A specialist maker of classroom robots sells through education dealers to schools, colleges and hobby clubs. Its customers have outgrown wheeled robots. They want a six-legged walking robot kit with a camera that looks around and a forward range finder, for lessons on gait, vision and programming. It must walk, carry an add-on, and stand on four legs while it waves the front two. Dealers do the repairs with hand tools, so a worn drive or battery must be replaceable.

It works indoors on dry, level floors at 10 to 35 °C. Lessons are written for a Raspberry Pi 4 (85 × 56 mm, holes 58 × 49 mm), a USB camera and gamepad receiver, and an ultrasonic module (45 × 20 mm board, two 16 mm cans 26 mm apart). Dealers stock a 12 V, 2 A wall unit with a 5.5 × 2.1 mm plug.

The maker has laser cutting, a press brake, small mills and lathes, printers and an assembly bench. Regular suppliers offer mouldings, castings, extrusions, turned parts, rubber, finishing and assembled circuit boards.

| Item | Target or limit |
|---|---|
| Yearly volume | 500 |
| Shelf price, with computer | about 700 dollars |
| Payload | 0.3 kg |
| Mass with battery | 3.2 kg at most |
| Size, standing | 600 × 600 × 230 mm at most |
| Ground clearance | 25 mm at least |
| Walking speed | 0.1 m/s at least |
| Walking time per charge | 15 min at least |
| Supply | 7.4 V lithium pack |
| Camera view | 80° to each side, 5° down to 70° up |
| Main switch | stops every drive within 0.1 s, even with the computer on USB power |
| Battery change | one screwdriver, legs and computer left in place |

---

**The lone middle foot**

I size the legs at the limit: 3.2 kg plus 0.3 kg of payload is 34 N. A six-legged robot walks steadily on alternate tripods, so at each step one side stands on its middle foot alone. With the corner feet 176 mm from the centreline and the middle foot 259 mm, that foot carries 176/(176 + 259) = 40%, or 14 N. This is the load for everything in the leg.

A leg with only swing and lift would save six drives, which the price would welcome. But it can't change the foot's distance from the body at a given height. In the wide stance the foot stands 121 mm outside the lift axis, and 14 N × 0.121 m = 1.7 N m. With a knee, the robot draws its feet in by 45 mm before it walks. The lever is then 76 mm, and 81 mm at either end of a 70 mm stride, so the lift needs 1.1 N m.

I choose a serial bus servo of 3.4 N m stall torque and rate it at 35% of that, 1.2 N m. A 20 kg cm servo would be rated 0.7 N m on the same rule, and loses. One type serves all eighteen leg joints, so a dealer stocks one spare for them.

- Yaw: rubber grips at about 0.8, so a foot drags with 11 N at most. At 124 mm that is 1.4 N m for a moment, against 3.4 at stall.
- Lift: 1.1 N m in walking, against 1.2 rated. The supplier must still confirm that rating.
- Knee: 14 N × 48 mm = 0.7 N m, against 1.2 rated.

A 70 mm stride each half second gives 0.14 m/s. The yaw then turns 33° in that time, 66°/s, and the servo does 330.

**A leg built round its servos**

Each servo has a disc on both ends, one driven and one idling, with their faces 50 mm apart. At every joint a fork spans both discs, so the output shaft isn't loaded from one side. Four M2.5 screws on a 14 mm circle hold the driven cheek: 4 × 1000 N × 0.15 × 7 mm = 4.2 N m by friction, above the stall torque. The idler floats 0.4 mm each way and takes up the folding error.

For the hip link I weigh a yoke milled from solid against two folded brackets, crossed and screwed back to back. The price decides for the brackets: one pattern, twelve a robot, 6,000 a year. A stalled servo twists the single web by 3400/(0.31 × 21 × 2.5²) = 84 MPa in the plain sheet. Across its screw holes 15.2 mm are left, and the factor falls to 0.30, which gives 119 if this web takes it all. The limit is 116 MPa, 0.6 of the yield of 5052 aluminium, so what the second web takes there must be worked out before release. In 2 mm the plain sheet has about 130, so these brackets are 2.5 mm. Two spring pins set the pair square.

The lift and knee servos lie tail to tail in one 1.5 mm channel, with their axes 74 mm apart. The shin is a 2 mm fork whose rails bend 31° at an elbow and lean together. A brass spacer, a cross panel and a U-shaped toe tie the rails, and a rubber pad is the foot. As the robot stands, the yaw servos' middle is 63 mm above the floor and the lowest screw heads hang 30 mm below it, which leaves 33 mm.

The frame's sheet parts are laser-cut 5052, most of them folded, and black anodised. Moulded legs would need several tools, and ABS would not bear 84 MPa in that web. Sheet that takes an M2 thread is 2 mm thick, one diameter.

**Two plates and a hatch**

The six yaw servos are the body's pillars: their tails are screwed between a deck and a belly plate 40 mm apart, and two posts help. The deck folds down into six walls. The front one takes the range finder, the rear one the switch and charge socket. The computer stands on the deck with a driver board on its header, under a folded cover.

The deck has no room for an add-on: what is free is a strip of about 30 mm between the cover and the head's foot, shared with the head's leads. So a payload plate of 77 × 114 mm, in 2 mm sheet, stands 6 mm over the cover on four more of the 40 mm posts. It has twelve M3 holes, 20 mm apart, for screws and nuts. Its posts leave the computer's right edge free for plugs: the rear one keeps 8.7 mm off the middle of the USB C socket, where a usual plug's grip needs 6. Looking right up, the camera sweeps about 85 mm round the pan axis, and the plate's hollowed front edge keeps 90 mm off that axis. Four screws free the plate, which comes off before the cover.

The pack is two cells in series and two in parallel, 4 Ah. I could slide it in from one end, but the walls are full there. Instead it is strapped to a hatch under the belly. The opening is 188 × 78 mm, and behind the pack it bares the bus board, which hangs parts down, so a hand reaches both its fuses and every plug on it. The hatch carries nothing else and comes off on six screws.

**Current and moving leads**

Chaining three servos on one lead is the usual saving. Stalled, they draw 3 × 2.7 = 8.1 A through a 3 A plug. So each servo has its own lead from the bus board, behind a resettable fuse that holds 1.25 A. A breaker on that board opens above 18 A.

The switch has two poles. One feeds the driver board and, through it, the head's servos. The other is the only source of gate drive for the leg servos' transistors. USB power at the computer therefore can't keep a leg alive.

A leg's two moving leads are tied to the belly plate, gripped by a grommet in the hip, and tied again at hip and thigh. Between these holds they hang in loops: 82 mm for the yaw, where 69 would be taut, and 90 mm for the lift, where 75 would be.

**The head**

Two micro servos, 0.18 N m at stall and 0.06 rated, pan and tilt the camera. I estimate the whole head at 70 g. Even with all of it 48 mm from the tilt axis, 0.7 N × 0.048 m = 0.03 N m. Pan lifts no weight on a level floor. Ribs on the cheeks stop the camera at 12° down, just past the 10° that the controller allows.

The seven pieces that join them have pockets, bosses and thin curved walls, which sheet can't give. I estimate that simple moulds at 500 sets a year cost no more than printing, so they are ABS mouldings that open without slides.

**Order of building**

1. Centre each servo and fit its discs.
2. Pin and screw the brackets into hips, while a driver still reaches their webs.
3. Build each leg: servos into the thigh, then hip and shin over their discs.
4. Fit the deck with the payload plate's posts, the bus board, range finder, switch and charge socket. Build the head on the bench.
5. Screw the yaw servos to the belly plate and plug them in, then close the body with the deck.
6. Add computer, driver board, head, cover and payload plate.
7. Slide on the legs, tie their leads and plug them in through the belly.
8. Plug in the pack and close the hatch.

**Against the brief**

- Volume: met by the processes chosen; none needs more than 500 sets a year.
- Price: not costed; parts, labour and the dealer's share must be summed before release. One leg servo type, one hip bracket and a folded frame serve it.
- Payload 0.3 kg: met for walking if the servo's 1.2 N m is confirmed, with 1.0 at the lift as built. With the front pair up, each middle leg holds about 1.1 N m against 1.2, and the raised legs shift weight forward, so the wave is to be tested. With the centre of gravity 15 mm ahead of mid-body they reach 1.2, so its place must be worked out first. A proper place for an add-on is met by the payload plate. With its posts and screws it adds 0.07 kg and some cost, and the wave has to be tested with 0.3 kg on it.
- Mass: 3.0 kg against 3.2, but on listed weights; the bought parts are to be weighed.
- Size: met, 494 × 533 × 203 mm in the wide stance.
- Ground clearance: met, 33 mm under the hip screws.
- Speed: 0.14 m/s planned, to be tested.
- Walking time: 4 Ah at an estimated 11 A is 22 min, to be tested.
- Supply: met, 7.4 V.
- Camera view: met, 90° to each side, 10° down to 80° up.
- Main switch: designed to cut the leg rail in 2 ms, to be tested. The head's servos lose their feed too; how fast their 6 V rail falls is still to be worked out.
- Battery change: met; six hatch screws, one plug and two strap screws.
- Worn drive: met; nine fork screws, eight case screws and a plug free a leg servo.
- Rooms of 10 to 35 °C: not shown; the heat in servos, pack and computer needs a sum for 35 °C.

Three weak spots remain. The servos have no brake, so the body sinks when it is switched off; the maker has yet to say if that will do. The robot must not walk in its wide stance, and only the controller prevents that, so its limit must be proved before release. The frame is open, so it suits dry rooms only.

design.py (build123d, millimetres) builds the pieces and their assembly, and ends with product, the parts list, where each made piece names the folder of its shop programs. Its other words: bodies: what moves as one, the first standing still; joins: how the copies of a body hold; joints: a tree, each at 0 in the pose drawn; cables: drawn only; order: each copy with the way it comes from, and how far; show: about six seconds of the product at work; carries: the load of its use; yearly: how many are made in a year; spec: the ratings, loads, sizes and flows of such a product; drives: what moves each axis; tools: tool points with their payload; balances: it walks, flies, swims or balances. Part 1 of 3:

FILE: design.py
"""Hexapod R1: six legs of three bus servos each, on a folded aluminium body with a pan and tilt camera. Forward is +x."""

from math import acos, atan2, cos, degrees, hypot, radians, sin, tan

from build123d import *


# ---- Sheet: aluminium 5052, every inside radius one thickness unless named
THICK, THIN = 2, 1.5  # what is tapped M2 is THICK: one diameter of thread
M2_CLEAR, M25_CLEAR, M3_CLEAR = 2.2, 2.7, 3.2
M2_FREE, M25_FREE, M3_FREE = 2.4, 2.9, 3.4  # ISO 273 medium, where two hole patterns must meet

# ---- Axes and the standing pose
CORNER_X, CORNER_Y, MIDDLE_Y, SPLAY = 115.5, 59.5, 94.5, 45
HIPS = {"front left": (CORNER_X, CORNER_Y, SPLAY), "middle left": (0, MIDDLE_Y, 90), "rear left": (-CORNER_X, CORNER_Y, 180 - SPLAY),
        "front right": (CORNER_X, -CORNER_Y, -SPLAY), "middle right": (0, -MIDDLE_Y, -90), "rear right": (-CORNER_X, -CORNER_Y, SPLAY - 180)}
HIP_L, THIGH_L = 43, 74
LIFT, KNEE, TILT = 47, 88, 20  # thigh above level, knee bent from straight, camera above level
YAW_RANGE, LIFT_RANGE, KNEE_RANGE, PAN_RANGE, TILT_RANGE = (-60, 60), (-90, 90), (-45, 135), (-90, 90), (-10, 80)

# ---- Leg servo: output along z, tail toward -x
SERVO_W, SERVO_H, SERVO_NOSE, SERVO_TAIL = 20, 40, 10, 30
BAND_Z, BAND_H, BAND_WALL = -8, 14, 1.2
SERVO_HOLES = [(-back, side * 4.5) for back in (14, 26) for side in (1, -1)]
SERVO_TAP = 5
SOCKETS = {"nose": (-3, 1), "left": (-20, 1), "right": (-20, -1)}  # three bus sockets in the flanks: x and side
SOCKET_Z, SOCKET_W, SOCKET_H, SOCKET_DEEP, PLUG_OUT, PLUG_GRIP = -11, 8, 4.6, 5, 1, 0.04  # for keyed three-way plugs
SPLINE_D, SPLINE_ROOT, SPLINE_TEETH, SPLINE_TOP = 5.9, 5.4, 25, 23.5  # 25T servo spline
SHAFT_D, SHAFT_FOOT, CENTRE_TAP = 7, 14, 7
STUB_D, STUB_END, WAFER_D, WAFER_H = 5, 23.5, 6.5, 1  # the idler's screw has a wafer head, which lies below the idler's face
IDLER_FLOAT = 0.4  # each way on the stub. A fork is folded to +-0.3: it slides over the idler pushed home, and its screws draw the idler out
HORN_D, HORN_T, HORN_HUB, HORN_PCD, HORN_FACE = 20, 3, 9, 14, 25
HORN_CLEAR = 11  # radius that plates keep off a horn
PILOT_HOLE, CENTRE_HOLE = 5.8, 7  # a fork centres on the head of the horn's screw, and clears the idler's
# Four M2.5 horn screws at 1000 N each hold 4.2 N m by friction (0.15), against 3.4 from a stalled servo

# ---- Cable ties: a leg's two moving leads are tied to the belly plate, the hip and the thigh, with a loop at each joint between
TIE_W, TIE_T, TIE_HEAD, TIE_SLOT = 2.5, 1, (4.5, 3.5), (3.5, 2.5)
TIE_BRIDGE, BUNDLE_H = 3, 3.4  # the strip of sheet that a tie goes round, and how high the six cores stand on it when it is pulled tight
BODY_TIE_X = 80  # on the belly plate's edge, at a corner leg
HIP_TIE = (14, 6)  # along and across the web, in its idler's half, which carries no torque
THIGH_TIE = 2.5  # from the lower edge to the slot, between the two servos

# ---- Hip bracket
HIP_T = 2.5  # a stalled servo twists the web to about 100 MPa; 0.6 of yield is 116
CHEEK_W, WEB_OUT, WEB_PITCH = 21, HIP_L / 2, 12
WEB_HOLE = 10  # passes a servo plug, and then takes a split grommet
GROMMET_BORE, GROMMET_FLARE = 3.5, 1.5  # it squeezes the six cores, which lie 3.9 across, and lets them bend at its mouths
HIP_PIN_D, HIP_PIN_AT = 2, 7.5  # two spring pins in drilled holes set the crossed pair square

# ---- Thigh
THIGH_WEB_L, THIGH_TOP, THIGH_END = 40, 12, 9.5
THIGH_IN = SERVO_H / 2 + 0.1  # half its inside, which a mandrel sizes: 0.2 over the servos, whose chamfers lead in

# ---- Shin: x along its upper part. Below the elbow x runs down the lower part, and z outward
RAIL_W, KNEE_COVER, KNEE_COVER_TOP = 22, (16, 47), 13
KNEE_SLOTS, KNEE_SLOT_PITCH, SLOT_W = (13, 26, 13), 7.4, 2.8
ELBOW_X, ELBOW, LEAN = 51, 31, 8
SHIN_END, SHIN_OUT, SHIN_IN = 74, 15, -2.5
SPACER_AT, SPACER_D, SPACER_TAP = (39.5, -6), 5, 7
PANEL, PANEL_DEEP = (19, 53), 10
PANEL_SCREWS = [(24.5, 9), (46.5, 9)]
CHEVRON_W, CHEVRON_L, CHEVRON_X = 20, 15.5, 43
TOE_TOP, TOE_END, TOE_R = 58, 84, 6
TOE_W = 16
TOE_Z = SHIN_OUT - TOE_W / 2
TOE_SCREWS = [(64, TOE_Z + side * 4) for side in (1, -1)]
PAD_D, PAD_H, PAD_TAP = 14, 6, 3.5

# ---- Body: z = 0 halfway up the yaw servos
DECK_Z = SERVO_H / 2 + THICK
DECK_X, DECK_Y, END_WALL_W, WALL_H = 113, 62, 53, 40.5
SIDE_WALLS = [(45, 89), (-76, -32)]
WALL_SLOTS, WALL_SLOT_PITCH, WALL_SLOT_Z = (18, 28, 18), 9, 2
LOBE_W, LOBE_Y = 12, 86.5
BELLY_X, BELLY_Y, BELLY_WAIST = 108, 53, 40
SIDE_WINDOW, FRONT_WINDOW, WINDOW_L, WINDOW_W = (-66, 39), (37, -3), 16, 11
CARD_WINDOW, CARD_WINDOW_X = (18, 16), -78  # lets a finger under the memory card
POST_X, POST_Y, POST_D, POST_TAP = 17, 66, 8, 8  # between the plates, ahead of each middle servo
CLINCH_D, CLINCH_L = 4.2, 6  # self-clinching M2.5 standoff in a drilled hole
CAN_D, CAN_L, CAN_PITCH, CAN_Z, CRYSTAL_Z = 16, 12, 26, -2, 5.5
SONAR_W, SONAR_H, SONAR_HOLES, SONAR_GAP, SONAR_SOCKET = 45, 20, (41, 16.5), 3, -6
SWITCH_Y, SWITCH_CUT, JACK_Y, JACK_D = 10, (19.2, 12.9), -13, 8  # 19 x 13 rocker switch and 5.5 x 2.1 socket
SWITCH_TABS, SWITCH_DEEP = (7, 6), 17  # two tabs a pole, and two poles
BATTERY_X, BATTERY_L, BATTERY_W, BATTERY_H = 41, 74, 68, 19  # four 18650 cells side by side, across the body
FOAM_T, FOAM_SEAT = 3, 2  # the pads under and over the pack, free and squeezed by the strap
STRAP_W, STRAP_FOOT, STRAP_SCREW_X, STRAP_PLAY = 24, 9, 46.5, 0.5
STRAP_TAB_W, STRAP_TAB_H = 20, 13  # a tab over each end of the cells
# The hatch under the belly carries only the pack. With it off, a hand reaches both fuses and every plug of the bus board
HATCH_L, HATCH_W, HATCH_CORNER, HATCH_PITCH, OPENING = 194, 96, 12, (72, 87), (188, 78, 12)
HATCH_VENTS, HATCH_VENT_L, HATCH_VENT_X = 3, 40, -75

# ---- Sockets and plugs
XH_PITCH, XH_T, XH_H, XH_FLOOR, XH_WALL, XH_OFF, XH_PLUG = 2.5, 5.8, 7, 2, 0.8, -0.5, 9.5  # JST XH, 3 A a way; XH_OFF: its middle, from its pins
XH_BACK = 2.2  # from the pins of a lying socket to its back
VH_PITCH, VH_W, VH_T, VH_FLOOR, VH_H, VH_PLUG, VH_HOLE = 3.96, 15.8, 8.5, 3.2, 9.4, 16.5, 1.7  # JST VH, four ways, 10 A
VH_PINS = [(n - 1.5) * VH_PITCH for n in range(4)]
XT_PITCH, XT_W, XT_T, XT_MOUTH, XT_DEEP, XT_PLUG, XT_HOLE = 7.2, 15.6, 8.2, 16.4, 7.5, 25.5, 2.7  # lying XT60I, 30 A and 60 in peaks, with a signal pin

# ---- Boards
PCB_T = 1.6
PI_X, PI_L, PI_W, PI_HOLES, PI_EDGE = -38, 85, 56, (58, 49), 3.5  # Raspberry Pi: holes 58 x 49 about PI_X
PI_Z, HAT_GAP, HAT_L = DECK_Z - THICK + CLINCH_L, 11, 65  # HAT outline 65 x 56
PI_FRONT = PI_L - PI_HOLES[0] / 2 - PI_EDGE + 2.5
USB_Y, USB_Z = (-19, -1), (5.5, 13.5)
HAT_Z = PI_Z + PCB_T + HAT_GAP
# A socket's place: the middle of its pins, and its turn. The driver board's four lie along its right edge and face out
HAT_SOCKETS = {name: (x, -18.5, 0) for name, x in (("link", -17.7), ("range", -2.9), ("pan", 9.4), ("tilt", 20.4))}
BUS_X, BUS_L, BUS_W, BUS_HOLES = -44, 88, 76, (80, 34)  # it hangs under the deck, parts down
BUS_Z = DECK_Z - CLINCH_L
BUS_SOCKETS = {"link": (-39.3, -5.5, -90), "charge": (-39.3, 8, -90), "switch": (-26, -8.3, 0), "battery": (28, 0, -90)}
FUSE_AT, FUSE_PEG, XT_SIGNAL = (21.5, 0), 2.4, 3.65  # the servo rail's fuse holder and its peg; from the XT60I's main pins to its third
LINK_FUSE_AT, LINK_FUSE_PINS, LINK_FUSE_HOLE = (8.5, -9), (9.92, 3.4), 1.78  # Keystone 3568 holder for a mini blade fuse
LEG_ROW, LEG_PITCH = 32, 7  # a row of nine sockets a side, one for each leg servo
LEG_SOCKETS = [((4 - n) * LEG_PITCH, side * LEG_ROW, side * 90) for side in (-1, 1) for n in range(9)]

# ---- Cover: z = 0 on the deck
COVER_Z, COVER_X, COVER_Y, WING, FLARE = 29, (-80, 24), 20, 17, 10
# each wing: its root along x, the middle of its outer edge, how far that edge is turned in plan, and whether it has a foot
WINGS = [((-2, COVER_X[1]), (19, 32), -20, True), ((-50, -9), (-29.5, 34), 0, True), ((COVER_X[0], -57), (-82.5, 31.5), 30, False)]
FLAP_TOP, FLAP_WIDE, FLAP_HIP, FLAP_BOTTOM, FOOT_L, FOOT_HOLE = 20, 31, 7, 18, 8.5, 4.5
COVER_SLOT_X, COVER_SLOT, COVER_CHEVRON_X, COVER_CHEVRON = -54, (26, 6), -23, (15, 13)
FOOT_BORE, WASHER_T = 3.2, 0.3  # the M2 screws have 0.6 of play each way, for a foot that lies three bends out
NOSE_W, NOSE_L, NOSE_HOLE = 22, 16, 5.5

# ---- Payload plate: over the cover, on four more body posts
PAYLOAD_X, PAYLOAD_L, PAYLOAD_W, PAYLOAD_EDGE = -38.5, 77, 114, 5  # PAYLOAD_EDGE: from a post's middle to the plate's edges. The posts clear the plugs at the computer's right edge
PAYLOAD_GRID = (20, 20, 3, 4)  # M3 holes for the add-on
CAMERA_SWEEP = 90  # radius about the pan axis that the plate keeps off; the camera needs 85

# ---- Micro servo: output along z from the top of its gear hump, tail toward -x
MICRO_W, MICRO_NOSE, MICRO_TAIL, MICRO_H, HUMP_H = 12, 6, 17, 25.5, 4
EAR_Z, EAR_T, EAR_L, EAR_HOLES = -10.5, 2.5, 4.6, (8.5, -19.5)
MICRO_SPLINE_D, MICRO_SPLINE_ROOT, MICRO_TEETH, MICRO_SPLINE_L = 4.8, 4.4, 21, 3.3
ARM_TOP, ARM_T, ARM_L, ARM_W, ARM_HUB = 4.5, 1.5, 14, 4.5, 7

# ---- Head: z = 0 on the deck, x = 0 on the pan axis
DRAFT, PAN_X, PLAY = 0.5, 77, 0.1  # PLAY: a side, in a moulded pocket
FOOT_SIDE, FOOT_R, FOOT_T, FOOT_SCREWS = 37, 9, 3, 25
INSERT_D, PEG_D, PEG_H, PEG_Y = 3, 3, 1.6, 12  # the foot stands on two pegs, and is screwed from under the deck into M2 inserts
PAN_Z = FOOT_T - ARM_T + ARM_TOP
TILT_AT, TILT_ARM = (-20.5, 44), -35
YOKE_IN, YOKE_T, YOKE_EYE, ARM_SUNK = 15.8, 2, 6.5, 0.9
YOKE_OUTLINE = [(-20, 11), (9, 11), (14.5, 16), (14.5, 25.5), (-16.6, 49.2), (-26, 40.5), (-24.5, 30), (-24.5, 16)]
YOKE_RIBS, RIB_W, RIB_H = [((11.5, 25.3), (-13, 44)), ((8, 13), (-18, 13))], 1.4, 1  # outside, along the slanted and the lower edge
YOKE_SCREWS, YOKE_BOSS, YOKE_BOX, YOKE_SEATS = [(9.8, 21.5), (-20.8, 21.5)], 7, (12, 28), (3.8, 5)
YOKE_SLIT = 0.3  # stays open between the cheeks, so that their screws clamp the pan servo
SPIGOT_D, SPIGOT_L = 4.2, 1.8  # the left cheek's two screw bosses enter the right one's
TILT_STOP, STOP_W, STOP_Y = -12, 2.2, 7  # a rib on each cheek, on which the cradle's front wall lands
PIVOT_D, NECK_HOLE, PILOT_22, PILOT_17 = 5, 2.4, 1.75, 1.4  # pilots of the 2.2 and 1.7 tapping screws
TILT_Y = YOKE_IN + ARM_SUNK - ARM_TOP
CRADLE_T, CRADLE_TOP, CRADLE_FRONT, CRADLE_CHIN = 1.6, 10.5, 25, -4
EAR_BOSS, LEAD_WAY, LEAD_WAY_W = 4.4, 8, 5  # the tail's boss begins so far off the end wall, and the tilt servo's lead passes under it
NECK_X, NECK_D, NECK_H, NECK_FOOT, NECK_STEP, KEEL_W, KEEL_H, KEEL_IN = 7, 14, 9.5, (24, 20), 5.5, 4.4, 4.9, 2
NECK_LIP = 10.3  # from the screw to the lip that hangs behind the roof of the cradle

# ---- Camera: looks along z from its face, y up. Rows: z, width, bottom, top, lower and upper corner radius
CAMERA_AT = (33, 45.5)
FACE_ROWS = [(0, 33, -18, 21, 9, 2), (-4.5, 34.5, -20.5, 21.4, 10, 2.6), (-15, 36, -23, 22, 11, 3.5)]
BACK_ROWS = [FACE_ROWS[-1], (-23, 35.4, -22.6, 19, 11, 5), (-30.5, 33, -21, 12, 11, 7), (-36, 26, -16.5, 3, 8, 7)]
CAMERA_WALL, FACE_T, SHIELD_DEEP = 1.6, 2, 2.6
LIP_H, LIP_LEAN = 1.2, 0.4  # the back's lip leans in a little more than the floor of the face's room
# the room inside, row by row: z, and how far it lies inside that row's outline
FACE_ROOM = [(-FACE_T, 1.55), (-5.5, CAMERA_WALL), (FACE_ROWS[-1][0], CAMERA_WALL)]
BACK_ROOM = [(BACK_ROWS[0][0], 2.9), (BACK_ROWS[1][0], 2.75), (-29.5, 1.8), (BACK_ROWS[-1][0] + FACE_T, 0.3)]
SHIELD = [(13.5, 17.5), (13.5, 0), (7, -13)]
LENS_D, LENS_OUT, LENS_Y = 14, 10, -1
MODULE_W, MODULE_HOLES, MODULE_Z, LEAD_Y = 22, 18, -12, -6
USB_LEAD, LEAD_HOLE = 2, 8  # the hole passes the lead's small plug, and then takes a grommet that grips the lead


# ---------------------------------------------------------------- helpers
def bend(plane, a, b, angle, t, r=None):
    """Adds the bend along the edge a-b of the sheet that lies on plane, its metal to the left of that edge. A positive angle folds
    toward the plane's z. Gives the flange's plane: origin in the middle of the edge, x from b to a, y away from the bend."""
    a, b, r = plane.from_local_coords(a), plane.from_local_coords(b), r or t
    edge = Plane((a + b) / 2, a - b, plane.z_dir)
    add(Solid.revolve(edge * Pos(Z=t / 2) * Rot(X=90) * Face.make_rect((a - b).length, t), abs(angle),
                      Axis(edge.from_local_coords((0, 0, t + r if angle > 0 else -r)), edge.x_dir * (1 if angle > 0 else -1))))
    centre = Pos(Z=t + r if angle > 0 else -r)
    return Plane(edge.location * centre * Rot(X=angle) * centre.inverse())


def both_sides(half):
    """An outline from its half on the side of +x."""
    return [*half, *[(-x, y) for x, y in reversed(half) if x]]


def chevron(width, length):
    """A window that points along +y from its tip at the origin."""
    return Polygon(*both_sides([(0, -0.58 * length), (width / 2, -length), (0.44 * width, -0.4 * length), (0, 0)]), align=None)


def spline(outer, root, teeth, mode=Mode.ADD):
    return Polygon(*[Vector((outer, root)[k % 2] / 2, 0).rotate(Axis.Z, 180 * k / teeth) for k in range(2 * teeth)], align=None, mode=mode)


def fork_holes(horn_side, t):
    """Pierces both cheeks of a fork; horn_side is the inner face of the driven one, whose holes are close. The idler's lie two bends away, and are free."""
    for start, centre, hole in ((0, PILOT_HOLE, M25_CLEAR), (-2 * HORN_FACE - t, CENTRE_HOLE, M25_FREE)):
        for x, y, d in [(0, 0, centre), *[(x, y, hole) for x, y in HORN_HOLES]]:
            add(Solid.make_cylinder(d / 2, t, Plane(horn_side.location * Pos(x, y, start))), mode=Mode.SUBTRACT)


def rod(d, z0, z1, x=0, y=0, mode=Mode.ADD):
    """A round boss or hole along z."""
    add(Solid.make_cylinder(d / 2, abs(z1 - z0), Plane((x, y, min(z0, z1)))), mode=mode)


def block(x, y, z, mode=Mode.ADD):
    """A box between two values on each axis."""
    add(Solid.make_box(*(abs(b - a) for a, b in (x, y, z)), Plane((min(x), min(y), min(z)))), mode=mode)


def tie_slot(mode=Mode.ADD):
    """For a tie over leads that run along x."""
    return RectangleRounded(*TIE_SLOT, 0.5, mode=mode)


def about(middle, size):
    return middle - size / 2, middle + size / 2


def corners(x, y):
    return [(a * x / 2, b * y / 2) for a in (1, -1) for b in (1, -1)]


CUT = Mode.SUBTRACT
HORN_HOLES = [(HORN_PCD / 2, 0), (0, HORN_PCD / 2), (-HORN_PCD / 2, 0), (0, -HORN_PCD / 2)]
HIP_PINS = [(HIP_PIN_AT, 0), (0, -HIP_PIN_AT)]  # each meets the other's place in the crossed bracket
HIP_PLACES = [Pos(x, y) * Rot(Z=angle) for x, y, angle in HIPS.values()]
PLATE_HOLES = [(hip * Pos(*hole)).position for hip in HIP_PLACES for hole in SERVO_HOLES]
FEEDS = ["left", "left", "right", "right", "right", "left"]  # the flank of each yaw servo along which its leg's leads run
TIE_SIDES = [Pos(Y=y) for y in about(0, TIE_BRIDGE + TIE_SLOT[1])]  # the two slots beside a tie's bridge
CORNER_TIE = (HIP_PLACES[0].inverse() * Pos(BODY_TIE_X, BELLY_Y - TIE_BRIDGE / 2)).position  # each leg has its tie at that place behind its yaw axis
BODY_TIES = [hip * Pos(CORNER_TIE.X, SOCKETS[feed][1] * CORNER_TIE.Y) * Rot(Z=-SOCKETS[feed][1] * SPLAY) for hip, feed in zip(HIP_PLACES, FEEDS)]
LOWER = Pos(ELBOW_X) * Rot(Y=ELBOW)  # the lower part of the shin
CREASE = THICK * tan(radians(LEAN / 2))


def rail(x):
    """Half the room between the shin's rails, x below the elbow."""
    return HORN_FACE - (x - CREASE) * tan(radians(LEAN))


def rail_face(x, z, side):
    """A place on the inner face of a rail, below the elbow, with z pointing out through the rail."""
    return Plane((x, side * rail(x), z), (0, 0, 1), (sin(radians(LEAN)), side * cos(radians(LEAN)), 0)).location


# ---------------------------------------------------------------- legs
def make_hip_bracket():
    root = WEB_OUT - 2 * HIP_T
    with BuildPart() as part:
        cheek = Plane.XY.offset(HORN_FACE)
        with BuildSketch(cheek):
            Circle(CHEEK_W / 2)
            Rectangle(root, CHEEK_W, align=(Align.MIN, Align.CENTER))
        extrude(amount=HIP_T)
        with BuildSketch(bend(cheek, (root, -CHEEK_W / 2), (root, CHEEK_W / 2), -90, HIP_T)):
            Rectangle(CHEEK_W, HORN_FACE - HIP_T, align=(Align.CENTER, Align.MIN))
        extrude(amount=HIP_T)
        mirror(about=Plane.XY)
        fork_holes(cheek, HIP_T)
        with BuildSketch(Plane.YZ.offset(WEB_OUT)):
            Circle(WEB_HOLE / 2)
            with GridLocations(WEB_PITCH, WEB_PITCH, 2, 2):
                Circle(M25_FREE / 2)
            with Locations(HIP_PINS):
                Circle(HIP_PIN_D / 2)
            with Locations([Pos(HIP_TIE[1], -HIP_TIE[0]) * side for side in TIE_SIDES]):
                tie_slot()
        extrude(amount=-HIP_T, mode=CUT)
    return part.part


def make_thigh():
    """A channel over both servos. The lift axis is y; the knee lies along +x."""
    top, web = THIGH_TOP - 2 * THIN, about(THIGH_L / 2, THIGH_WEB_L)
    with BuildPart() as part:
        side = Plane.XZ.offset(THIGH_IN)
        with BuildSketch(side) as sketch:
            with Locations((THIGH_L / 2, top)):
                Rectangle(THIGH_L - 2 * THIGH_END, top + SERVO_W / 2, align=(Align.CENTER, Align.MAX))
            fillet(sketch.vertices(), 1.5)
            with Locations((0, 0), (THIGH_L, 0)):
                Circle(HORN_CLEAR, mode=CUT)
            with Locations([(x, y) for back, y in SERVO_HOLES for x in (-back, THIGH_L + back)]):
                Circle(M2_FREE / 2, mode=CUT)
            with Locations((THIGH_L / 2, THIGH_TIE + (TIE_SLOT[1] - SERVO_W) / 2)):
                tie_slot(CUT)
        extrude(amount=THIN)
        with BuildSketch(bend(side, (web[1], top), (web[0], top), -90, THIN)):
            Rectangle(THIGH_WEB_L, THIGH_IN - THIN, align=(Align.CENTER, Align.MIN))
        extrude(amount=THIN)
        mirror(about=Plane.XZ)
    return part.part


def make_shin():
    """Two rails folded down from the slotted knee cover, and creased inward at the elbow. The knee axis is y."""
    half, fold = RAIL_W / 2, KNEE_COVER_TOP - 2 * THICK
    inner, outer = [(ELBOW_X + z * tan(radians(ELBOW)), z) for z in (-half, half)]
    elbow = half / cos(radians(ELBOW))
    on_rail = lambda x, z: (-z, (x - CREASE) / cos(radians(LEAN)) - CREASE)
    with BuildPart() as part:
        upper = Plane.XZ.offset(HORN_FACE)
        with BuildSketch(upper):
            Circle(half)
            Polygon((0, -half), inner, outer, (0, half), align=None)
            with Locations((sum(KNEE_COVER) / 2, fold)):
                Rectangle(KNEE_COVER[1] - KNEE_COVER[0], half, align=(Align.CENTER, Align.MIN), mode=CUT)
            with Locations((KNEE_COVER[0] - THICK / 2, half), (KNEE_COVER[1] + THICK / 2, half)):  # bend reliefs
                SlotCenterToCenter(2 * (half - fold), THICK, rotation=90, mode=CUT)
            with Locations(SPACER_AT):
                Circle(M25_FREE / 2, mode=CUT)
        extrude(amount=THICK)
        with BuildSketch(bend(upper, inner, outer, -LEAN, THICK)) as lower:
            Polygon((-elbow, 0), (elbow, 0), on_rail(SHIN_END, SHIN_IN), on_rail(SHIN_END, SHIN_OUT), on_rail(PANEL[0], SHIN_OUT), align=None)
            fillet(lower.vertices().group_by(Axis.Y)[-1], 2)
            with Locations([on_rail(*screw) for screw in PANEL_SCREWS + TOE_SCREWS]):
                Circle(M2_FREE / 2, mode=CUT)
        extrude(amount=THICK)
        with BuildSketch(bend(upper, (KNEE_COVER[1], fold), (KNEE_COVER[0], fold), -90, THICK)):
            Rectangle(KNEE_COVER[1] - KNEE_COVER[0], HORN_FACE - THICK, align=(Align.CENTER, Align.MIN))
        extrude(amount=THICK)
        mirror(about=Plane.XZ)
        fork_holes(upper, THICK)
        with BuildSketch(Plane.XY.offset(KNEE_COVER_TOP)):
            for k, length in enumerate(KNEE_SLOTS):
                with Locations((sum(KNEE_COVER) / 2 + (k - 1) * KNEE_SLOT_PITCH, 0)):
                    SlotOverall(length, SLOT_W, rotation=90)
        extrude(amount=-THICK, mode=CUT)
    return part.part


def make_shin_panel():
    """The cross panel with the chevron; its flanges are tapped and lie inside the rails."""
    mid, slant = sum(PANEL) / 2, radians(LEAN)
    width, length = rail(mid) - 2 * THICK / cos(slant), PANEL[1] - PANEL[0]
    a, b = [(mid + k * length / 2, -width + k * length / 2 * tan(slant)) for k in (-1, 1)]
    with BuildPart() as part:
        face = Plane.XY.offset(SHIN_OUT - THICK)
        with BuildSketch(face):
            Polygon(a, b, (b[0], 0), (a[0], 0), align=None)
        extrude(amount=THICK)
        with BuildSketch(bend(face, a, b, -90, THICK)) as flange:
            Rectangle(length / cos(slant), PANEL_DEEP - 2 * THICK, align=(Align.CENTER, Align.MIN))
            fillet(flange.vertices().group_by(Axis.Y)[-1], 2)
        extrude(amount=THICK)
        with Locations([rail_face(x, z, -1) for x, z in PANEL_SCREWS]):
            Cylinder(1, 3 * THICK, mode=CUT)  # M2
        mirror(about=Plane.XZ)
        with BuildSketch(Plane((CHEVRON_X, 0, SHIN_OUT), (0, -1, 0))):
            chevron(CHEVRON_W, CHEVRON_L)
        extrude(amount=-THICK, mode=CUT)
    return part.part


def make_toe():
    """The U that closes the rails and carries the pad."""
    setback = (TOE_R + THICK) * tan(radians(90 - LEAN) / 2)
    flat = rail(TOE_END) - setback
    with BuildPart() as part:
        sole = Plane((TOE_END - THICK, 0, TOE_Z), (0, 1, 0), (1, 0, 0))
        with BuildSketch(sole):
            Rectangle(flat, TOE_W, align=(Align.MIN, Align.CENTER))
        extrude(amount=THICK)
        with BuildSketch(bend(sole, (flat, -TOE_W / 2), (flat, TOE_W / 2), LEAN - 90, THICK, TOE_R)) as leg:
            Rectangle(TOE_W, (TOE_END - TOE_TOP) / cos(radians(LEAN)) - setback, align=(Align.CENTER, Align.MIN))
            fillet(leg.vertices().group_by(Axis.Y)[-1], 1.5)
        extrude(amount=THICK)
        with Locations([rail_face(x, z, 1) for x, z in TOE_SCREWS]):
            Cylinder(1, 3 * THICK, mode=CUT)  # M2
        mirror(about=Plane.XZ)
        with Locations(sole):
            Cylinder(M3_CLEAR / 2, 3 * THICK, mode=CUT)
    return part.part


def make_shin_spacer():
    with BuildPart() as part:
        Cylinder(SPACER_D / 2, 2 * HORN_FACE)
        chamfer(part.edges().filter_by(GeomType.CIRCLE), 0.3)
        for side in (1, -1):
            rod(2.5, side * HORN_FACE, side * (HORN_FACE - SPACER_TAP), mode=CUT)  # M2.5
            rod(2.05, side * HORN_FACE, side * (HORN_FACE - SPACER_TAP - 2), mode=CUT)
    return part.part


PAD_R = (PAD_D**2 / 4 + PAD_H**2) / (2 * PAD_H)


def make_foot_pad():
    with BuildPart() as part:
        with BuildSketch(Plane.XZ):
            with BuildLine():
                Polyline((0, PAD_H), (0, 0), (PAD_D / 2, 0))
                RadiusArc((PAD_D / 2, 0), (0, PAD_H), -PAD_R)
            make_face()
        revolve(axis=Axis.Z)
        rod(3, 0, PAD_TAP, mode=CUT)  # M3 insert
    return part.part


# ---------------------------------------------------------------- leg servo, bought with its horn and idler
def servo_outline(inset=0.0):
    with BuildSketch() as sketch:
        with Locations(((SERVO_NOSE - SERVO_TAIL) / 2, 0)):
            Rectangle(SERVO_NOSE + SERVO_TAIL - 2 * inset, SERVO_W - 2 * inset)
        fillet(sketch.vertices().group_by(Axis.X)[-1], 4.5 - inset)
        fillet(sketch.vertices().group_by(Axis.X)[0], 2 - inset)
    return sketch.sketch


def make_servo_band():
    """The anodised middle case."""
    with BuildPart() as part:
        extrude(Pos(Z=BAND_Z) * (servo_outline() - servo_outline(BAND_WALL)), BAND_H)
    return part.part


def make_servo_case():
    top = SERVO_H / 2
    with BuildPart() as part:
        extrude(servo_outline(), top, both=True)
        chamfer(part.edges().group_by(Axis.Z)[0] + part.edges().group_by(Axis.Z)[-1], 0.6)
        extrude(Pos(Z=BAND_Z) * (servo_outline(-1) - servo_outline(BAND_WALL)), BAND_H, mode=CUT)
        rod(SHAFT_D + 0.06, SHAFT_FOOT, top, mode=CUT)
        rod(STUB_D, -top, -STUB_END)
        rod(3, -STUB_END, CENTRE_TAP - STUB_END, mode=CUT)
        for side in (1, -1):
            for x, y in SERVO_HOLES:
                rod(2, side * top, side * (top - SERVO_TAP), x, y, CUT)
        for x, side in SOCKETS.values():
            mouth = (side * SERVO_W / 2, side * (SERVO_W / 2 - SOCKET_DEEP))
            block(about(x, SOCKET_W), mouth, about(SOCKET_Z, SOCKET_H), CUT)
            block(about(x, 3), mouth, about(SOCKET_Z - SOCKET_H / 2, 2), CUT)  # keyway
    return part.part


def socket(name):
    """The mouth of one of a servo's sockets, with y pointing out of it."""
    x, side = SOCKETS[name]
    return Pos(x, side * SERVO_W / 2, SOCKET_Z) * Rot(Z=90 - 90 * side)


def make_servo_plug():
    with BuildPart() as part:
        block(about(0, SOCKET_W + PLUG_GRIP), (-SOCKET_DEEP, PLUG_OUT), about(0, SOCKET_H - 0.1))
        chamfer(part.edges().group_by(Axis.Y)[0], 0.4)
        block(about(0, 2.8), (1 - SOCKET_DEEP, PLUG_OUT), about(-SOCKET_H / 2, 1.8))
    return part.part


def make_servo_output():
    with BuildPart() as part:
        rod(SHAFT_D, SHAFT_FOOT, SERVO_H / 2)
        with BuildSketch(Plane.XY.offset(SERVO_H / 2)):
            spline(SPLINE_D, SPLINE_ROOT, SPLINE_TEETH)
        extrude(amount=SPLINE_TOP - SERVO_H / 2)
        rod(3, SPLINE_TOP, SPLINE_TOP - CENTRE_TAP, mode=CUT)
    return part.part


def disc(gap):
    """What horn and idler share: a disc on a hub that stands gap off the case, with four M2.5 holes and a lead-in for the fork."""
    with BuildPart() as part:
        rod(HORN_D, HORN_FACE - HORN_T, HORN_FACE)
        chamfer(part.edges().sort_by(Axis.Z)[-1], 0.5)
        rod(HORN_HUB, SERVO_H / 2 + gap, HORN_FACE)
        for x, y in HORN_HOLES:
            rod(2.5, HORN_FACE - HORN_T, HORN_FACE, x, y, CUT)
    return part.part


def make_horn():
    with BuildPart() as part:
        add(disc(0.1))
        with BuildSketch(Plane.XY.offset(SPLINE_TOP)):
            spline(SPLINE_D, SPLINE_ROOT, SPLINE_TEETH)
        extrude(amount=-SPLINE_TOP, mode=CUT)
        rod(M3_CLEAR, 0, HORN_FACE, mode=CUT)
    return part.part


def make_idler():
    with BuildPart() as part:
        add(disc(IDLER_FLOAT))
        rod(STUB_D + 0.08, 0, HORN_FACE, mode=CUT)
        rod(CENTRE_HOLE, STUB_END - IDLER_FLOAT, HORN_FACE, mode=CUT)
    return part.part


# ---------------------------------------------------------------- body
def plate(half):
    """A body plate from its left half, front to back, with the holes for the yaw servos and the posts."""
    with BuildSketch() as sketch:
        Polygon(*half, *[(x, -y) for x, y in reversed(half)], align=None)
        with Locations(HIP_PLACES):
            Circle(HORN_CLEAR, mode=CUT)
        fillet([v for v in sketch.vertices() if any(abs((Vector(v) - hip.position).length - HORN_CLEAR) < 1e-3 for hip in HIP_PLACES)], 1)
        with Locations(PLATE_HOLES):
            Circle(M2_FREE / 2, mode=CUT)
        with Locations(POSTS):
            Circle(M3_FREE / 2, mode=CUT)
    return sketch.sketch


def corner_lobe(hip):
    """Two points of a plate's outline, to the right and left of a corner servo's horn."""
    return [tuple((hip * Pos(-7, side * SERVO_W / 2)).position)[:2] for side in (-1, 1)]


PI_SCREWS = [(PI_X + x, y) for x, y in corners(*PI_HOLES)]
BUS_SCREWS = [(BUS_X + x, y) for x, y in corners(*BUS_HOLES)]
HEAD_SCREWS = [(PAN_X + x, y) for x, y in corners(FOOT_SCREWS, FOOT_SCREWS)]
POSTS = [(POST_X, side * POST_Y) for side in (1, -1)]
PAYLOAD_POSTS = [(PAYLOAD_X + x, y) for x, y in corners(PAYLOAD_L - 2 * PAYLOAD_EDGE, PAYLOAD_W - 2 * PAYLOAD_EDGE)]
POST_PLACES = [Pos(*at) for at in POSTS], [Pos(*at, DECK_Z + SERVO_H / 2) for at in PAYLOAD_POSTS]  # under the deck, and on it
STRAP_SCREWS = [(BATTERY_X + side * STRAP_SCREW_X, 0) for side in (1, -1)]
HATCH_SCREWS = [(k * HATCH_PITCH[0], side * HATCH_PITCH[1] / 2) for k in (1, 0, -1) for side in (1, -1)]
SONAR_SCREWS = [(y, CAN_Z + z) for y, z in corners(*SONAR_HOLES)]


def make_deck():
    x, y, end = DECK_X - 2 * THICK, DECK_Y - 2 * THICK, END_WALL_W / 2
    (front0, front1), (rear0, rear1) = SIDE_WALLS
    half = [(x, end), (x, end + 4), *corner_lobe(HIP_PLACES[0]), (front1 + 4, y), (front0 - 2, y), (LOBE_W, LOBE_Y), (-LOBE_W, LOBE_Y),
            (rear1 + 2, y), (-front1 - 4, y), *corner_lobe(HIP_PLACES[2]), (-x, end + 4), (-x, end)]
    edges = [((x, -end), (x, end)), ((-x, end), (-x, -end))]
    edges += [edge for a, b in SIDE_WALLS for edge in (((b, y), (a, y)), ((a, -y), (b, -y)))]
    down = lambda z: DECK_Z - 2 * THICK - z  # a height, as it lies on a wall's sketch
    with BuildPart() as part:
        top = Plane.XY.offset(DECK_Z - THICK)
        with BuildSketch(top):
            add(plate(half))
            with Locations([(SIDE_WINDOW[0], side * SIDE_WINDOW[1]) for side in (1, -1)]):
                RectangleRounded(WINDOW_L, WINDOW_W, 2, mode=CUT)
            with Locations(FRONT_WINDOW):
                RectangleRounded(WINDOW_W, WINDOW_L, 2, mode=CUT)
            with Locations((PAN_X, 0)):
                Circle(3, mode=CUT)  # clears the pan servo's centre screw
            with Locations((CARD_WINDOW_X, 0)):
                RectangleRounded(*CARD_WINDOW, 3, mode=CUT)
            with Locations(PI_SCREWS + BUS_SCREWS):
                Circle(CLINCH_D / 2, mode=CUT)
            with Locations(PAYLOAD_POSTS):
                Circle(M3_FREE / 2, mode=CUT)
            with Locations(HEAD_SCREWS):
                Circle(M2_FREE / 2, mode=CUT)
            with Locations((PAN_X, PEG_Y), (PAN_X, -PEG_Y)):
                Circle(PEG_D / 2 + PLAY, mode=CUT)
            with Locations(cover_screws()):
                Circle(1, mode=CUT)  # M2
        extrude(amount=THICK)
        for k, (a, b) in enumerate(edges):
            with BuildSketch(bend(top, a, b, -90, THICK)) as wall:
                Rectangle((Vector(a) - Vector(b)).length, WALL_H - 2 * THICK, align=(Align.CENTER, Align.MIN))
                fillet(wall.vertices().group_by(Axis.Y)[-1], 1.5)
                if k == 0:
                    with Locations([(side * CAN_PITCH / 2, down(CAN_Z)) for side in (1, -1)]):
                        Circle(CAN_D / 2 + 0.25, mode=CUT)
                    with Locations((0, down(CRYSTAL_Z))):
                        SlotOverall(11, 4.5, mode=CUT)
                    with Locations([(across, down(z)) for across, z in SONAR_SCREWS]):
                        Circle(M2_FREE / 2, mode=CUT)
                elif k == 1:
                    with Locations((SWITCH_Y, down(0))):
                        Rectangle(*SWITCH_CUT, mode=CUT)
                    with Locations((JACK_Y, down(0))):
                        Circle(JACK_D / 2 + 0.1, mode=CUT)
                else:
                    for row, length in enumerate(WALL_SLOTS):
                        with Locations((0, down(WALL_SLOT_Z + (1 - row) * WALL_SLOT_PITCH))):
                            SlotOverall(length, SLOT_W, mode=CUT)
            extrude(amount=THICK)
    return part.part


def make_belly():
    half = [(BELLY_X, END_WALL_W / 2), *corner_lobe(HIP_PLACES[0]), (SIDE_WALLS[0][1], BELLY_Y), (BELLY_WAIST, BELLY_Y), (SERVO_W / 2, LOBE_Y - 3)]
    with BuildPart() as part:
        with BuildSketch(Plane.XY.offset(-DECK_Z)):
            add(plate(half + [(-x, y) for x, y in reversed(half)]))
            RectangleRounded(*OPENING, mode=CUT)
            with Locations([tie * side for tie in BODY_TIES for side in TIE_SIDES]):  # at a corner leg the plate's edge stands for the outer slot
                tie_slot(CUT)
            with Locations(HATCH_SCREWS):
                Circle(1, mode=CUT)  # M2
        extrude(amount=THICK)
    return part.part


def make_hatch():
    with BuildPart() as part:
        with BuildSketch(Plane.XY.offset(-DECK_Z)) as sketch:
            Rectangle(HATCH_L, HATCH_W)
            chamfer(sketch.vertices(), HATCH_CORNER)
            fillet(sketch.vertices(), 3)
            with Locations(HATCH_SCREWS):
                Circle(M2_FREE / 2, mode=CUT)
            with Locations(STRAP_SCREWS):
                Circle(1, mode=CUT)  # M2
            with Locations((HATCH_VENT_X, 0)), GridLocations(WALL_SLOT_PITCH, 0, HATCH_VENTS, 1):
                SlotOverall(HATCH_VENT_L, SLOT_W, rotation=90, mode=CUT)
        extrude(amount=-THICK)
    return part.part


def make_body_post():
    with BuildPart() as part:
        Cylinder(POST_D / 2, SERVO_H)
        chamfer(part.edges().filter_by(GeomType.CIRCLE), 0.4)
        for side in (1, -1):
            rod(3, side * SERVO_H / 2, side * (SERVO_H / 2 - POST_TAP), mode=CUT)  # M3
    return part.part


def make_payload_plate():
    """Carries an add-on over the cover. The hollow in its front edge keeps off the camera's sweep."""
    with BuildPart() as part:
        with BuildSketch(Plane.XY.offset(DECK_Z + SERVO_H)):
            with Locations((PAYLOAD_X, 0)):
                RectangleRounded(PAYLOAD_L, PAYLOAD_W, PAYLOAD_EDGE)
            with Locations((PAYLOAD_X, 0)), GridLocations(*PAYLOAD_GRID):
                Circle(M3_FREE / 2, mode=CUT)
            with Locations(PAYLOAD_POSTS):
                Circle(M3_FREE / 2, mode=CUT)
            with Locations((PAN_X, 0)):
                Circle(CAMERA_SWEEP, mode=CUT)
        extrude(amount=THICK)
    return part.part


STRAP_Z = 2 * FOAM_SEAT + BATTERY_H


def make_battery_strap():
    """A hat section along the body, with a cross arm whose tabs hold the pack sideways. z = 0 on the hatch."""
    half, across = [size / 2 + STRAP_PLAY - THICK for size in (BATTERY_L, BATTERY_W)]
    with BuildPart() as part:
        top = Plane.XY.offset(STRAP_Z)
        with BuildSketch(top) as cross:
            Rectangle(half, STRAP_W, align=(Align.MIN, Align.CENTER))
            Rectangle(STRAP_TAB_W / 2, 2 * across, align=(Align.MIN, Align.CENTER))
            fillet([v for v in cross.vertices() if 0 < v.X < half and abs(v.Y) < across], 3)
        extrude(amount=THICK)
        leg = bend(top, (half, -STRAP_W / 2), (half, STRAP_W / 2), -90, THICK)
        drop = STRAP_Z - 3 * THICK
        with BuildSketch(leg):
            Rectangle(STRAP_W, drop, align=(Align.CENTER, Align.MIN))
        extrude(amount=THICK)
        with BuildSketch(bend(leg, (STRAP_W / 2, drop), (-STRAP_W / 2, drop), 90, THICK)) as foot:
            Rectangle(STRAP_W, STRAP_FOOT, align=(Align.CENTER, Align.MIN))
            fillet(foot.vertices().group_by(Axis.Y)[-1], 3)
        extrude(amount=THICK)
        rod(M2_FREE + 0.2, 0, THICK, STRAP_SCREW_X, mode=CUT)
        mirror(about=Plane.YZ)
        for side in (1, -1):
            with BuildSketch(bend(top, (side * STRAP_TAB_W / 2, side * across), (-side * STRAP_TAB_W / 2, side * across), -90, THICK)) as tab:
                Rectangle(STRAP_TAB_W, STRAP_TAB_H, align=(Align.CENTER, Align.MIN))
                fillet(tab.vertices().group_by(Axis.Y)[-1], 3)
            extrude(amount=THICK)
    return part.part


def wing_plane():
    """The underside of the cover's left wings, with x as on the body and y outward from the bend."""
    centre = Pos(0, COVER_Y, COVER_Z + THIN)
    return Plane(centre * Rot(X=WING) * Pos(Z=-2 * THIN))


def flap_layout(middle, turn):
    """For one wing: the ends of its outer edge, the flap's angle there, the flap's plane, and the direction of the flap's level bottom edge."""
    wing = wing_plane()
    middle, along = Vector(middle[0], middle[1] - COVER_Y), Vector(1, 0).rotate(Axis.Z, turn)
    a, b = middle + along * FLAP_TOP / 2, middle - along * FLAP_TOP / 2
    edge = Plane(wing.from_local_coords(middle), wing.from_local_coords(a) - wing.from_local_coords(b), wing.z_dir)
    rise, tip = edge.y_dir.Z, edge.z_dir.Z
    angle = degrees(atan2(rise, tip)) + degrees(atan2((rise**2 + tip**2 - sin(radians(FLARE)) ** 2) ** 0.5, sin(radians(FLARE))))
    flap = Plane(edge.location * Pos(Z=-THIN) * Rot(X=-angle) * Pos(Z=THIN))
    level = Vector(flap.y_dir.Z, -flap.x_dir.Z).normalized() * -1
    return a, b, angle, flap, level


def flap_bottom(flap, level, foot):
    """The flap's bottom edge on its own sketch: where the foot's bend begins, or just clear of the deck."""
    height = 2 * THIN * (1 - sin(radians(FLARE))) if foot else 0.5
    middle = Vector(0, (height - flap.origin.Z) / flap.y_dir.Z)
    return middle + level * FLAP_BOTTOM / 2, middle - level * FLAP_BOTTOM / 2


def cover_screws():
    holes = []
    for _, middle, turn, foot in WINGS:
        *_, flap, level = flap_layout(middle, turn)
        a, b = [flap.from_local_coords(p) for p in flap_bottom(flap, level, foot)]
        out = Vector(flap.z_dir.X, flap.z_dir.Y).normalized()
        hole = (a + b) / 2 + out * (2 * THIN * cos(radians(FLARE)) + FOOT_HOLE)
        holes += [(hole.X, side * hole.Y) for side in (1, -1) if foot]
    return holes


def make_cover():
    """A spine with three raised wings a side. Each ends in a flap, and the front four flaps stand on feet."""
    with BuildPart() as part:
        spine = Plane.XY.offset(COVER_Z - THIN)
        with BuildSketch(spine):
            with Locations((COVER_X[0], 0)):
                Rectangle(COVER_X[1] - COVER_X[0], COVER_Y, align=Align.MIN)
        extrude(amount=THIN)
        wing = wing_plane()
        for root, middle, turn, foot in WINGS:
            a, b, angle, flap, level = flap_layout(middle, turn)
            bend(spine, (root[1], COVER_Y), (root[0], COVER_Y), WING, THIN)
            with BuildSketch(wing):
                Polygon((root[0], 0), (root[1], 0), a, b, align=None)
            extrude(amount=THIN)
            c, d = flap_bottom(flap, level, foot)
            with BuildSketch(bend(wing, a, b, -angle, THIN)) as outline:
                Polygon((-FLAP_TOP / 2, 0), (FLAP_TOP / 2, 0), (FLAP_WIDE / 2, FLAP_HIP), c, d, (-FLAP_WIDE / 2, FLAP_HIP), align=None)
                fillet(outline.vertices().filter_by_position(Axis.Y, FLAP_HIP - 0.1, FLAP_HIP + 0.1), 5)
            extrude(amount=THIN)
            if foot:
                with BuildSketch(bend(flap, c, d, 90 - FLARE, THIN)) as tab:
                    Rectangle(FLAP_BOTTOM, FOOT_L, align=(Align.CENTER, Align.MIN))
                    fillet(tab.vertices().group_by(Axis.Y)[-1], 3)
                    with Locations((0, FOOT_HOLE)):
                        Circle(FOOT_BORE / 2, mode=CUT)
                extrude(amount=THIN)
        mirror(about=Plane.XZ)
        with BuildSketch(bend(spine, (COVER_X[1], -NOSE_W / 2), (COVER_X[1], NOSE_W / 2), -90, THIN)) as nose:
            Polygon(*both_sides([(NOSE_W / 2, 0), (NOSE_W / 2, NOSE_L / 2), (NOSE_W / 4, NOSE_L)]), align=None)
            with Locations((0, NOSE_L / 2)):
                Circle(NOSE_HOLE / 2, mode=CUT)
        extrude(amount=THIN)
        with BuildSketch(spine):
            with Locations((COVER_SLOT_X, 0)):
                SlotOverall(*COVER_SLOT, rotation=90)
        extrude(amount=THIN, mode=CUT)
        with BuildSketch(Plane((COVER_CHEVRON_X, 0, COVER_Z), (0, -1, 0))):
            chevron(*COVER_CHEVRON)
        extrude(amount=-THIN, mode=CUT)
    return part.part


# ---------------------------------------------------------------- electrics
def board(length, width, holes):
    with BuildSketch() as sketch:
        RectangleRounded(length, width, 3)
        with GridLocations(*holes, 2, 2):
            Circle(M25_CLEAR / 2, mode=CUT)
    return sketch.sketch


def make_driver_board():
    with BuildPart() as part:
        extrude(board(HAT_L, PI_W, PI_HOLES), PCB_T)
    return part.part


def port(x, y, turn):
    """A socket's place on the face of its board."""
    return Pos(x, y, PCB_T) * Rot(Z=turn)


def make_bus_board():
    with BuildPart() as part:
        extrude(board(BUS_L, BUS_W, BUS_HOLES), PCB_T)
        for name, pins, hole in (("switch", VH_PINS, VH_HOLE), ("battery", about(0, XT_PITCH), XT_HOLE)):
            with Locations([port(*BUS_SOCKETS[name]) * Pos(x) for x in pins]):
                Hole(hole / 2)
        with Locations(FUSE_AT):
            Hole(FUSE_PEG / 2)
        with Locations(LINK_FUSE_AT), GridLocations(*LINK_FUSE_PINS, 2, 2):
            Hole(LINK_FUSE_HOLE / 2)
        with BuildSketch():
            with Locations(port(*BUS_SOCKETS["battery"]) * Pos(0, XT_SIGNAL, -PCB_T)):
                SlotOverall(2, 1)
        extrude(amount=PCB_T, mode=CUT)
    return part.part


def xh_socket(ways):
    """Upright, about its pins, with a keyway in one wall. The pins are left out"""
    width = ways * XH_PITCH + XH_WALL
    with BuildPart() as part:
        block(about(0, width + 2 * XH_WALL), about(XH_OFF, XH_T), (0, XH_H))
        block(about(0, width), about(XH_OFF, XH_T - 2 * XH_WALL), (XH_FLOOR, XH_H), CUT)
        block(about(0, width - 3), (0, XH_T), (XH_FLOOR + 1, XH_H), CUT)
    return part.part


LYING = Pos(0, -XH_BACK, XH_T / 2 - XH_OFF) * Rot(X=90)  # lays an XH socket down, its mouth toward -y


def lying_socket(ways):
    with BuildPart() as part:
        add(LYING * xh_socket(ways))
        for x in about(0, ways * XH_PITCH + 2 * XH_WALL):
            block(about(x, XH_WALL), about(0, 2 * XH_BACK), (0, XH_T / 2))
    return part.part


def xh_plug(ways):
    """As it sits in the upright socket."""
    width = ways * XH_PITCH + XH_WALL
    with BuildPart() as part:
        block(about(0, width + PLUG_GRIP), about(XH_OFF, XH_T - 2 * XH_WALL - 0.1), (XH_FLOOR, XH_PLUG))
        chamfer(part.edges().group_by(Axis.Z)[0], 0.4)
        block(about(0, width - 3.2), (0, XH_OFF + XH_T / 2), (XH_FLOOR + 1.2, XH_PLUG))
    return part.part


def make_leg_socket():
    return xh_socket(3)


def make_head_socket():
    return lying_socket(3)


def make_lead_plug():
    return xh_plug(3)


def make_link_socket():
    return xh_socket(5)


def make_feed_socket():
    return lying_socket(5)


def make_link_plug():
    return xh_plug(5)


def make_range_socket():
    return lying_socket(4)


def make_sensor_plug():
    return xh_plug(4)


def make_charge_header():
    return xh_socket(2)


def make_charge_plug():
    return xh_plug(2)


def make_switch_socket():
    with BuildPart() as part:
        block(about(0, VH_W), about(-0.5, VH_T), (0, VH_FLOOR))
        block(about(0, VH_W - 2.4), (2, 3.7), (0, VH_H))  # the wall that keys the plug
        for x in VH_PINS:
            block(about(x, 1.14), about(0, 1.14), (0, VH_H + 1.5))
    return part.part


def make_switch_plug():
    with BuildPart() as part:
        block(about(0, VH_W), (-4.4, 1.9), (VH_FLOOR, VH_PLUG))
        chamfer(part.edges().group_by(Axis.Z)[0], 0.4)
        for x in VH_PINS:
            block(about(x, 1.14 - PLUG_GRIP), about(0, 1.2), (VH_FLOOR, VH_H + 2), CUT)
    return part.part

def xt_body(start, end, inset=0.0):
    """A length of an XT60 along y, keyed by its two cut corners."""
    with BuildPart() as part:
        block(about(0, XT_W - 2 * inset), (start, end), (inset, XT_T - inset))
        chamfer(part.edges().filter_by(Axis.Y).group_by(Axis.X)[0], 2.6 - inset / 2)
    return part.part


def make_battery_socket():
    with BuildPart() as part:
        add(xt_body(-1, XT_MOUTH))
        add(xt_body(XT_MOUTH - XT_DEEP, XT_MOUTH, 0.8), mode=CUT)
    return part.part


def make_battery_plug():
    with BuildPart() as part:
        add(xt_body(XT_MOUTH - XT_DEEP + 0.3, XT_MOUTH, 0.8 - PLUG_GRIP / 2))
        chamfer(part.edges().group_by(Axis.Y)[0], 0.4)
        add(xt_body(XT_MOUTH, XT_PLUG))
    return part.part


def make_computer():
    """Raspberry Pi 4 with heat sink and memory card, about the middle of its four holes."""
    back = -PI_HOLES[0] / 2 - PI_EDGE
    with BuildPart() as part:
        with BuildSketch():
            with Locations((back + PI_L / 2, 0)):
                RectangleRounded(PI_L, PI_W, 3)
            with GridLocations(*PI_HOLES, 2, 2):
                Circle(M25_CLEAR / 2, mode=CUT)
        extrude(amount=PCB_T)
        for y in USB_Y:
            block((PI_FRONT - 17.5, PI_FRONT), about(y, 14.5), (PCB_T, PCB_T + 16))
            for z in USB_Z:
                block((PI_FRONT - 9, PI_FRONT), about(y, 12.2), about(z, 4.7), CUT)  # USB A
        block((PI_FRONT - 21, PI_FRONT), about(17.75, 16), (PCB_T, PCB_T + 13.5))
        block((PI_FRONT - 12, PI_FRONT), about(17.75, 12), (4, 12.5), CUT)  # RJ45
        block(about(0, 50.8), about(PI_HOLES[1] / 2, 5), (PCB_T, PCB_T + 2.4))  # 2 x 20 header, pins left out
        for x, width, height in ((11.2, 9, 3.2), (26, 7, 3), (39.5, 7, 3), (54, 6.5, 6)):  # USB C, two micro HDMI, audio
            block(about(back + x, width), (-PI_W / 2 - 1, -PI_W / 2 + 7), (PCB_T, PCB_T + height))
        block(about(-3, 15), about(4.5, 15), (PCB_T, PCB_T + 3.5))
        for k in range(5):  # heat sink
            block(about(-3, 15), about(4.5 + 3.4 * (k - 2), 1.2), (PCB_T, PCB_T + 7.5))
        block((back - 2, back + 13), about(0, 12), (-1.4, 0))
    return part.part


def make_usb_plug(body=10):
    """A USB A plug: the shell points to -x from the socket's mouth."""
    with BuildPart() as part:
        block((0, body), about(0, 14), about(0, 7))
        fillet(part.edges().filter_by(Axis.X), 1.5)
        block((-9, 0), about(0, 12.2 + PLUG_GRIP), about(0, 4.7))
    return part.part


def make_camera_plug():
    return make_usb_plug()


def make_gamepad_receiver():
    return make_usb_plug(5)


SONAR_PORT = Pos(0, SONAR_SOCKET, -PCB_T) * Rot(X=180)


def make_range_finder():
    """Looks along z from the board's face."""
    with BuildPart() as part:
        with BuildSketch():
            Rectangle(SONAR_W, SONAR_H)
            with GridLocations(*SONAR_HOLES, 2, 2):
                Circle(M2_CLEAR / 2, mode=CUT)
        extrude(amount=-PCB_T)
        for side in (1, -1):
            rod(CAN_D, 0, CAN_L, side * CAN_PITCH / 2)
        chamfer(part.edges().group_by(Axis.Z)[-1], 0.6)
        for side in (1, -1):
            rod(CAN_D - 4, CAN_L - 2, CAN_L, side * CAN_PITCH / 2, mode=CUT)
            rod(CAN_D - 9, CAN_L - 2, CAN_L - 1, side * CAN_PITCH / 2)
        with BuildSketch():
            with Locations((0, CRYSTAL_Z - CAN_Z)):
                SlotOverall(10.2, 3.8)
        extrude(amount=4)
        add(SONAR_PORT * xh_socket(4))
    return part.part


def grommet(hole, wall, bore, flare=0):
    """Slit, to go over a lead. One lip lies on z = 0, and the other snaps behind the wall."""
    r = hole / 2
    with BuildPart() as part:
        with BuildSketch(Plane.XZ):
            Polygon((bore / 2, 0.8), (r + 0.7, 0.8), (r + 0.7, 0), (r, 0), (r, -wall), (r + 0.55, -wall), (r + 0.55, -wall - 0.5), (r - 0.2, -wall - 1.3),
                    (bore / 2, -wall - 1.3), align=None)
        revolve(axis=Axis.Z)
        if flare:
            fillet(part.edges().filter_by(GeomType.CIRCLE).group_by(SortBy.RADIUS)[0], flare)
        block(about(0, 0.3), (0, hole), (-2 * wall, 1), CUT)
    return part.part


def make_hip_grommet():
    return grommet(WEB_HOLE, 2 * HIP_T, GROMMET_BORE, GROMMET_FLARE)


def make_camera_grommet():
    return grommet(LEAD_HOLE, FACE_T, USB_LEAD)


def cable_tie(*window):
    """Pulled tight and cut off. The leads run along x; window is what it encloses, in y and z, and its head stands on top."""
    top = max(z for _, z in window)
    with BuildPart() as part:
        with BuildSketch(Plane.YZ):
            Polygon(*window, align=None)
            offset(amount=TIE_T)
            Polygon(*window, align=None, mode=CUT)
        extrude(amount=TIE_W / 2, both=True)
        block(about(0, TIE_HEAD[0]), about(0, TIE_HEAD[0]), (top, top + TIE_HEAD[1]))
        fillet(part.edges().group_by(Axis.Z)[-1], 0.6)
    return part.part


def make_body_tie():
    """z = 0 on the belly plate, under the leads."""
    return cable_tie(*both_sides([(TIE_BRIDGE / 2, -THICK), (TIE_BRIDGE / 2, BUNDLE_H)]))


def make_hip_tie():
    """z = 0 on the web, over the leads: its head lies behind the web."""
    return cable_tie(*both_sides([(TIE_BRIDGE / 2, -BUNDLE_H), (TIE_BRIDGE / 2, HIP_T)]))


def make_thigh_tie():
    """z = 0 on the outside of the thigh, and y = 0 in the middle of the leads, which lie under its edge."""
    edge = BUNDLE_H / 2
    return cable_tie((-edge, 0), (edge + THIGH_TIE, 0), (edge + THIGH_TIE, THIN), (edge, TIE_BRIDGE), (-edge, TIE_BRIDGE))


def make_battery():
    with BuildPart() as part:
        with BuildSketch(Plane.XZ):
            with Locations((0, BATTERY_H / 2)):
                SlotOverall(BATTERY_L, BATTERY_H)
        extrude(amount=BATTERY_W / 2, both=True)
        fillet(part.edges().group_by(Axis.Y)[0] + part.edges().group_by(Axis.Y)[-1], 1.5)
    return part.part


def foam(width):
    with BuildPart() as part:
        Box(BATTERY_L - BATTERY_H, width, FOAM_T, align=(Align.CENTER, Align.CENTER, Align.MIN))
    return part.part


def make_battery_pad():
    return foam(BATTERY_W - 8)


def make_strap_pad():
    return foam(STRAP_W)


def make_main_switch():
    with BuildPart() as part:
        block(about(0, 21), about(0, 15), (0, 2))
        block(about(0, 19), about(0, 12.7), (-11, 0))
        for x, y in corners(*SWITCH_TABS):
            block(about(x, 0.8), about(y, 3.7), (-SWITCH_DEEP, -11))
        with BuildSketch(Plane.XZ):
            Polygon((-8.3, 2), (8.3, 2), (8.3, 5), (-8.3, 3), align=None)
        extrude(amount=5, both=True)
    return part.part


def make_charge_socket():
    with BuildPart() as part:
        rod(10, 0, 2)
        rod(JACK_D, -8, 0)
        rod(6.5, -13, -8)
        rod(5.7, -8, 2, mode=CUT)
        rod(2, -8, 0)
    return part.part


# ---------------------------------------------------------------- head
def make_micro_servo():
    with BuildPart() as part:
        block((-MICRO_TAIL, MICRO_NOSE), about(0, MICRO_W), (-MICRO_H, -HUMP_H))
        fillet(part.edges().filter_by(Axis.Z), 0.8)
        block((-MICRO_TAIL - EAR_L, MICRO_NOSE + EAR_L), about(0, MICRO_W), (EAR_Z, EAR_Z + EAR_T))
        rod(11.6, -HUMP_H, 0)
        rod(5.5, -HUMP_H, 0, -6.5)
        for x in EAR_HOLES:
            rod(2, EAR_Z, EAR_Z + EAR_T, x, mode=CUT)
        rod(MICRO_SPLINE_D + 0.06, -HUMP_H, 0, mode=CUT)
    return part.part


def make_micro_output():
    with BuildPart() as part:
        rod(MICRO_SPLINE_D, -HUMP_H, 0)
        with BuildSketch():
            spline(MICRO_SPLINE_D - 0.02, MICRO_SPLINE_ROOT, MICRO_TEETH)
        extrude(amount=MICRO_SPLINE_L)
        rod(2, MICRO_SPLINE_L, MICRO_SPLINE_L - 6, mode=CUT)
    return part.part


def arm_outline(play=0.0):
    with BuildSketch() as sketch:
        Circle(ARM_HUB / 2 + play)
        with Locations((ARM_L / 2 - 1, 0)):
            SlotCenterToCenter(ARM_L - 2, ARM_W + 2 * play)
    return sketch.sketch


def make_micro_horn():
    with BuildPart() as part:
        extrude(Pos(Z=ARM_TOP - ARM_T) * arm_outline(), ARM_T)
        rod(ARM_HUB, 0.3, ARM_TOP)
        with BuildSketch():
            spline(MICRO_SPLINE_D - 0.02, MICRO_SPLINE_ROOT, MICRO_TEETH)
        extrude(amount=MICRO_SPLINE_L, mode=CUT)
        rod(M2_CLEAR, 0, ARM_TOP, mode=CUT)
    return part.part
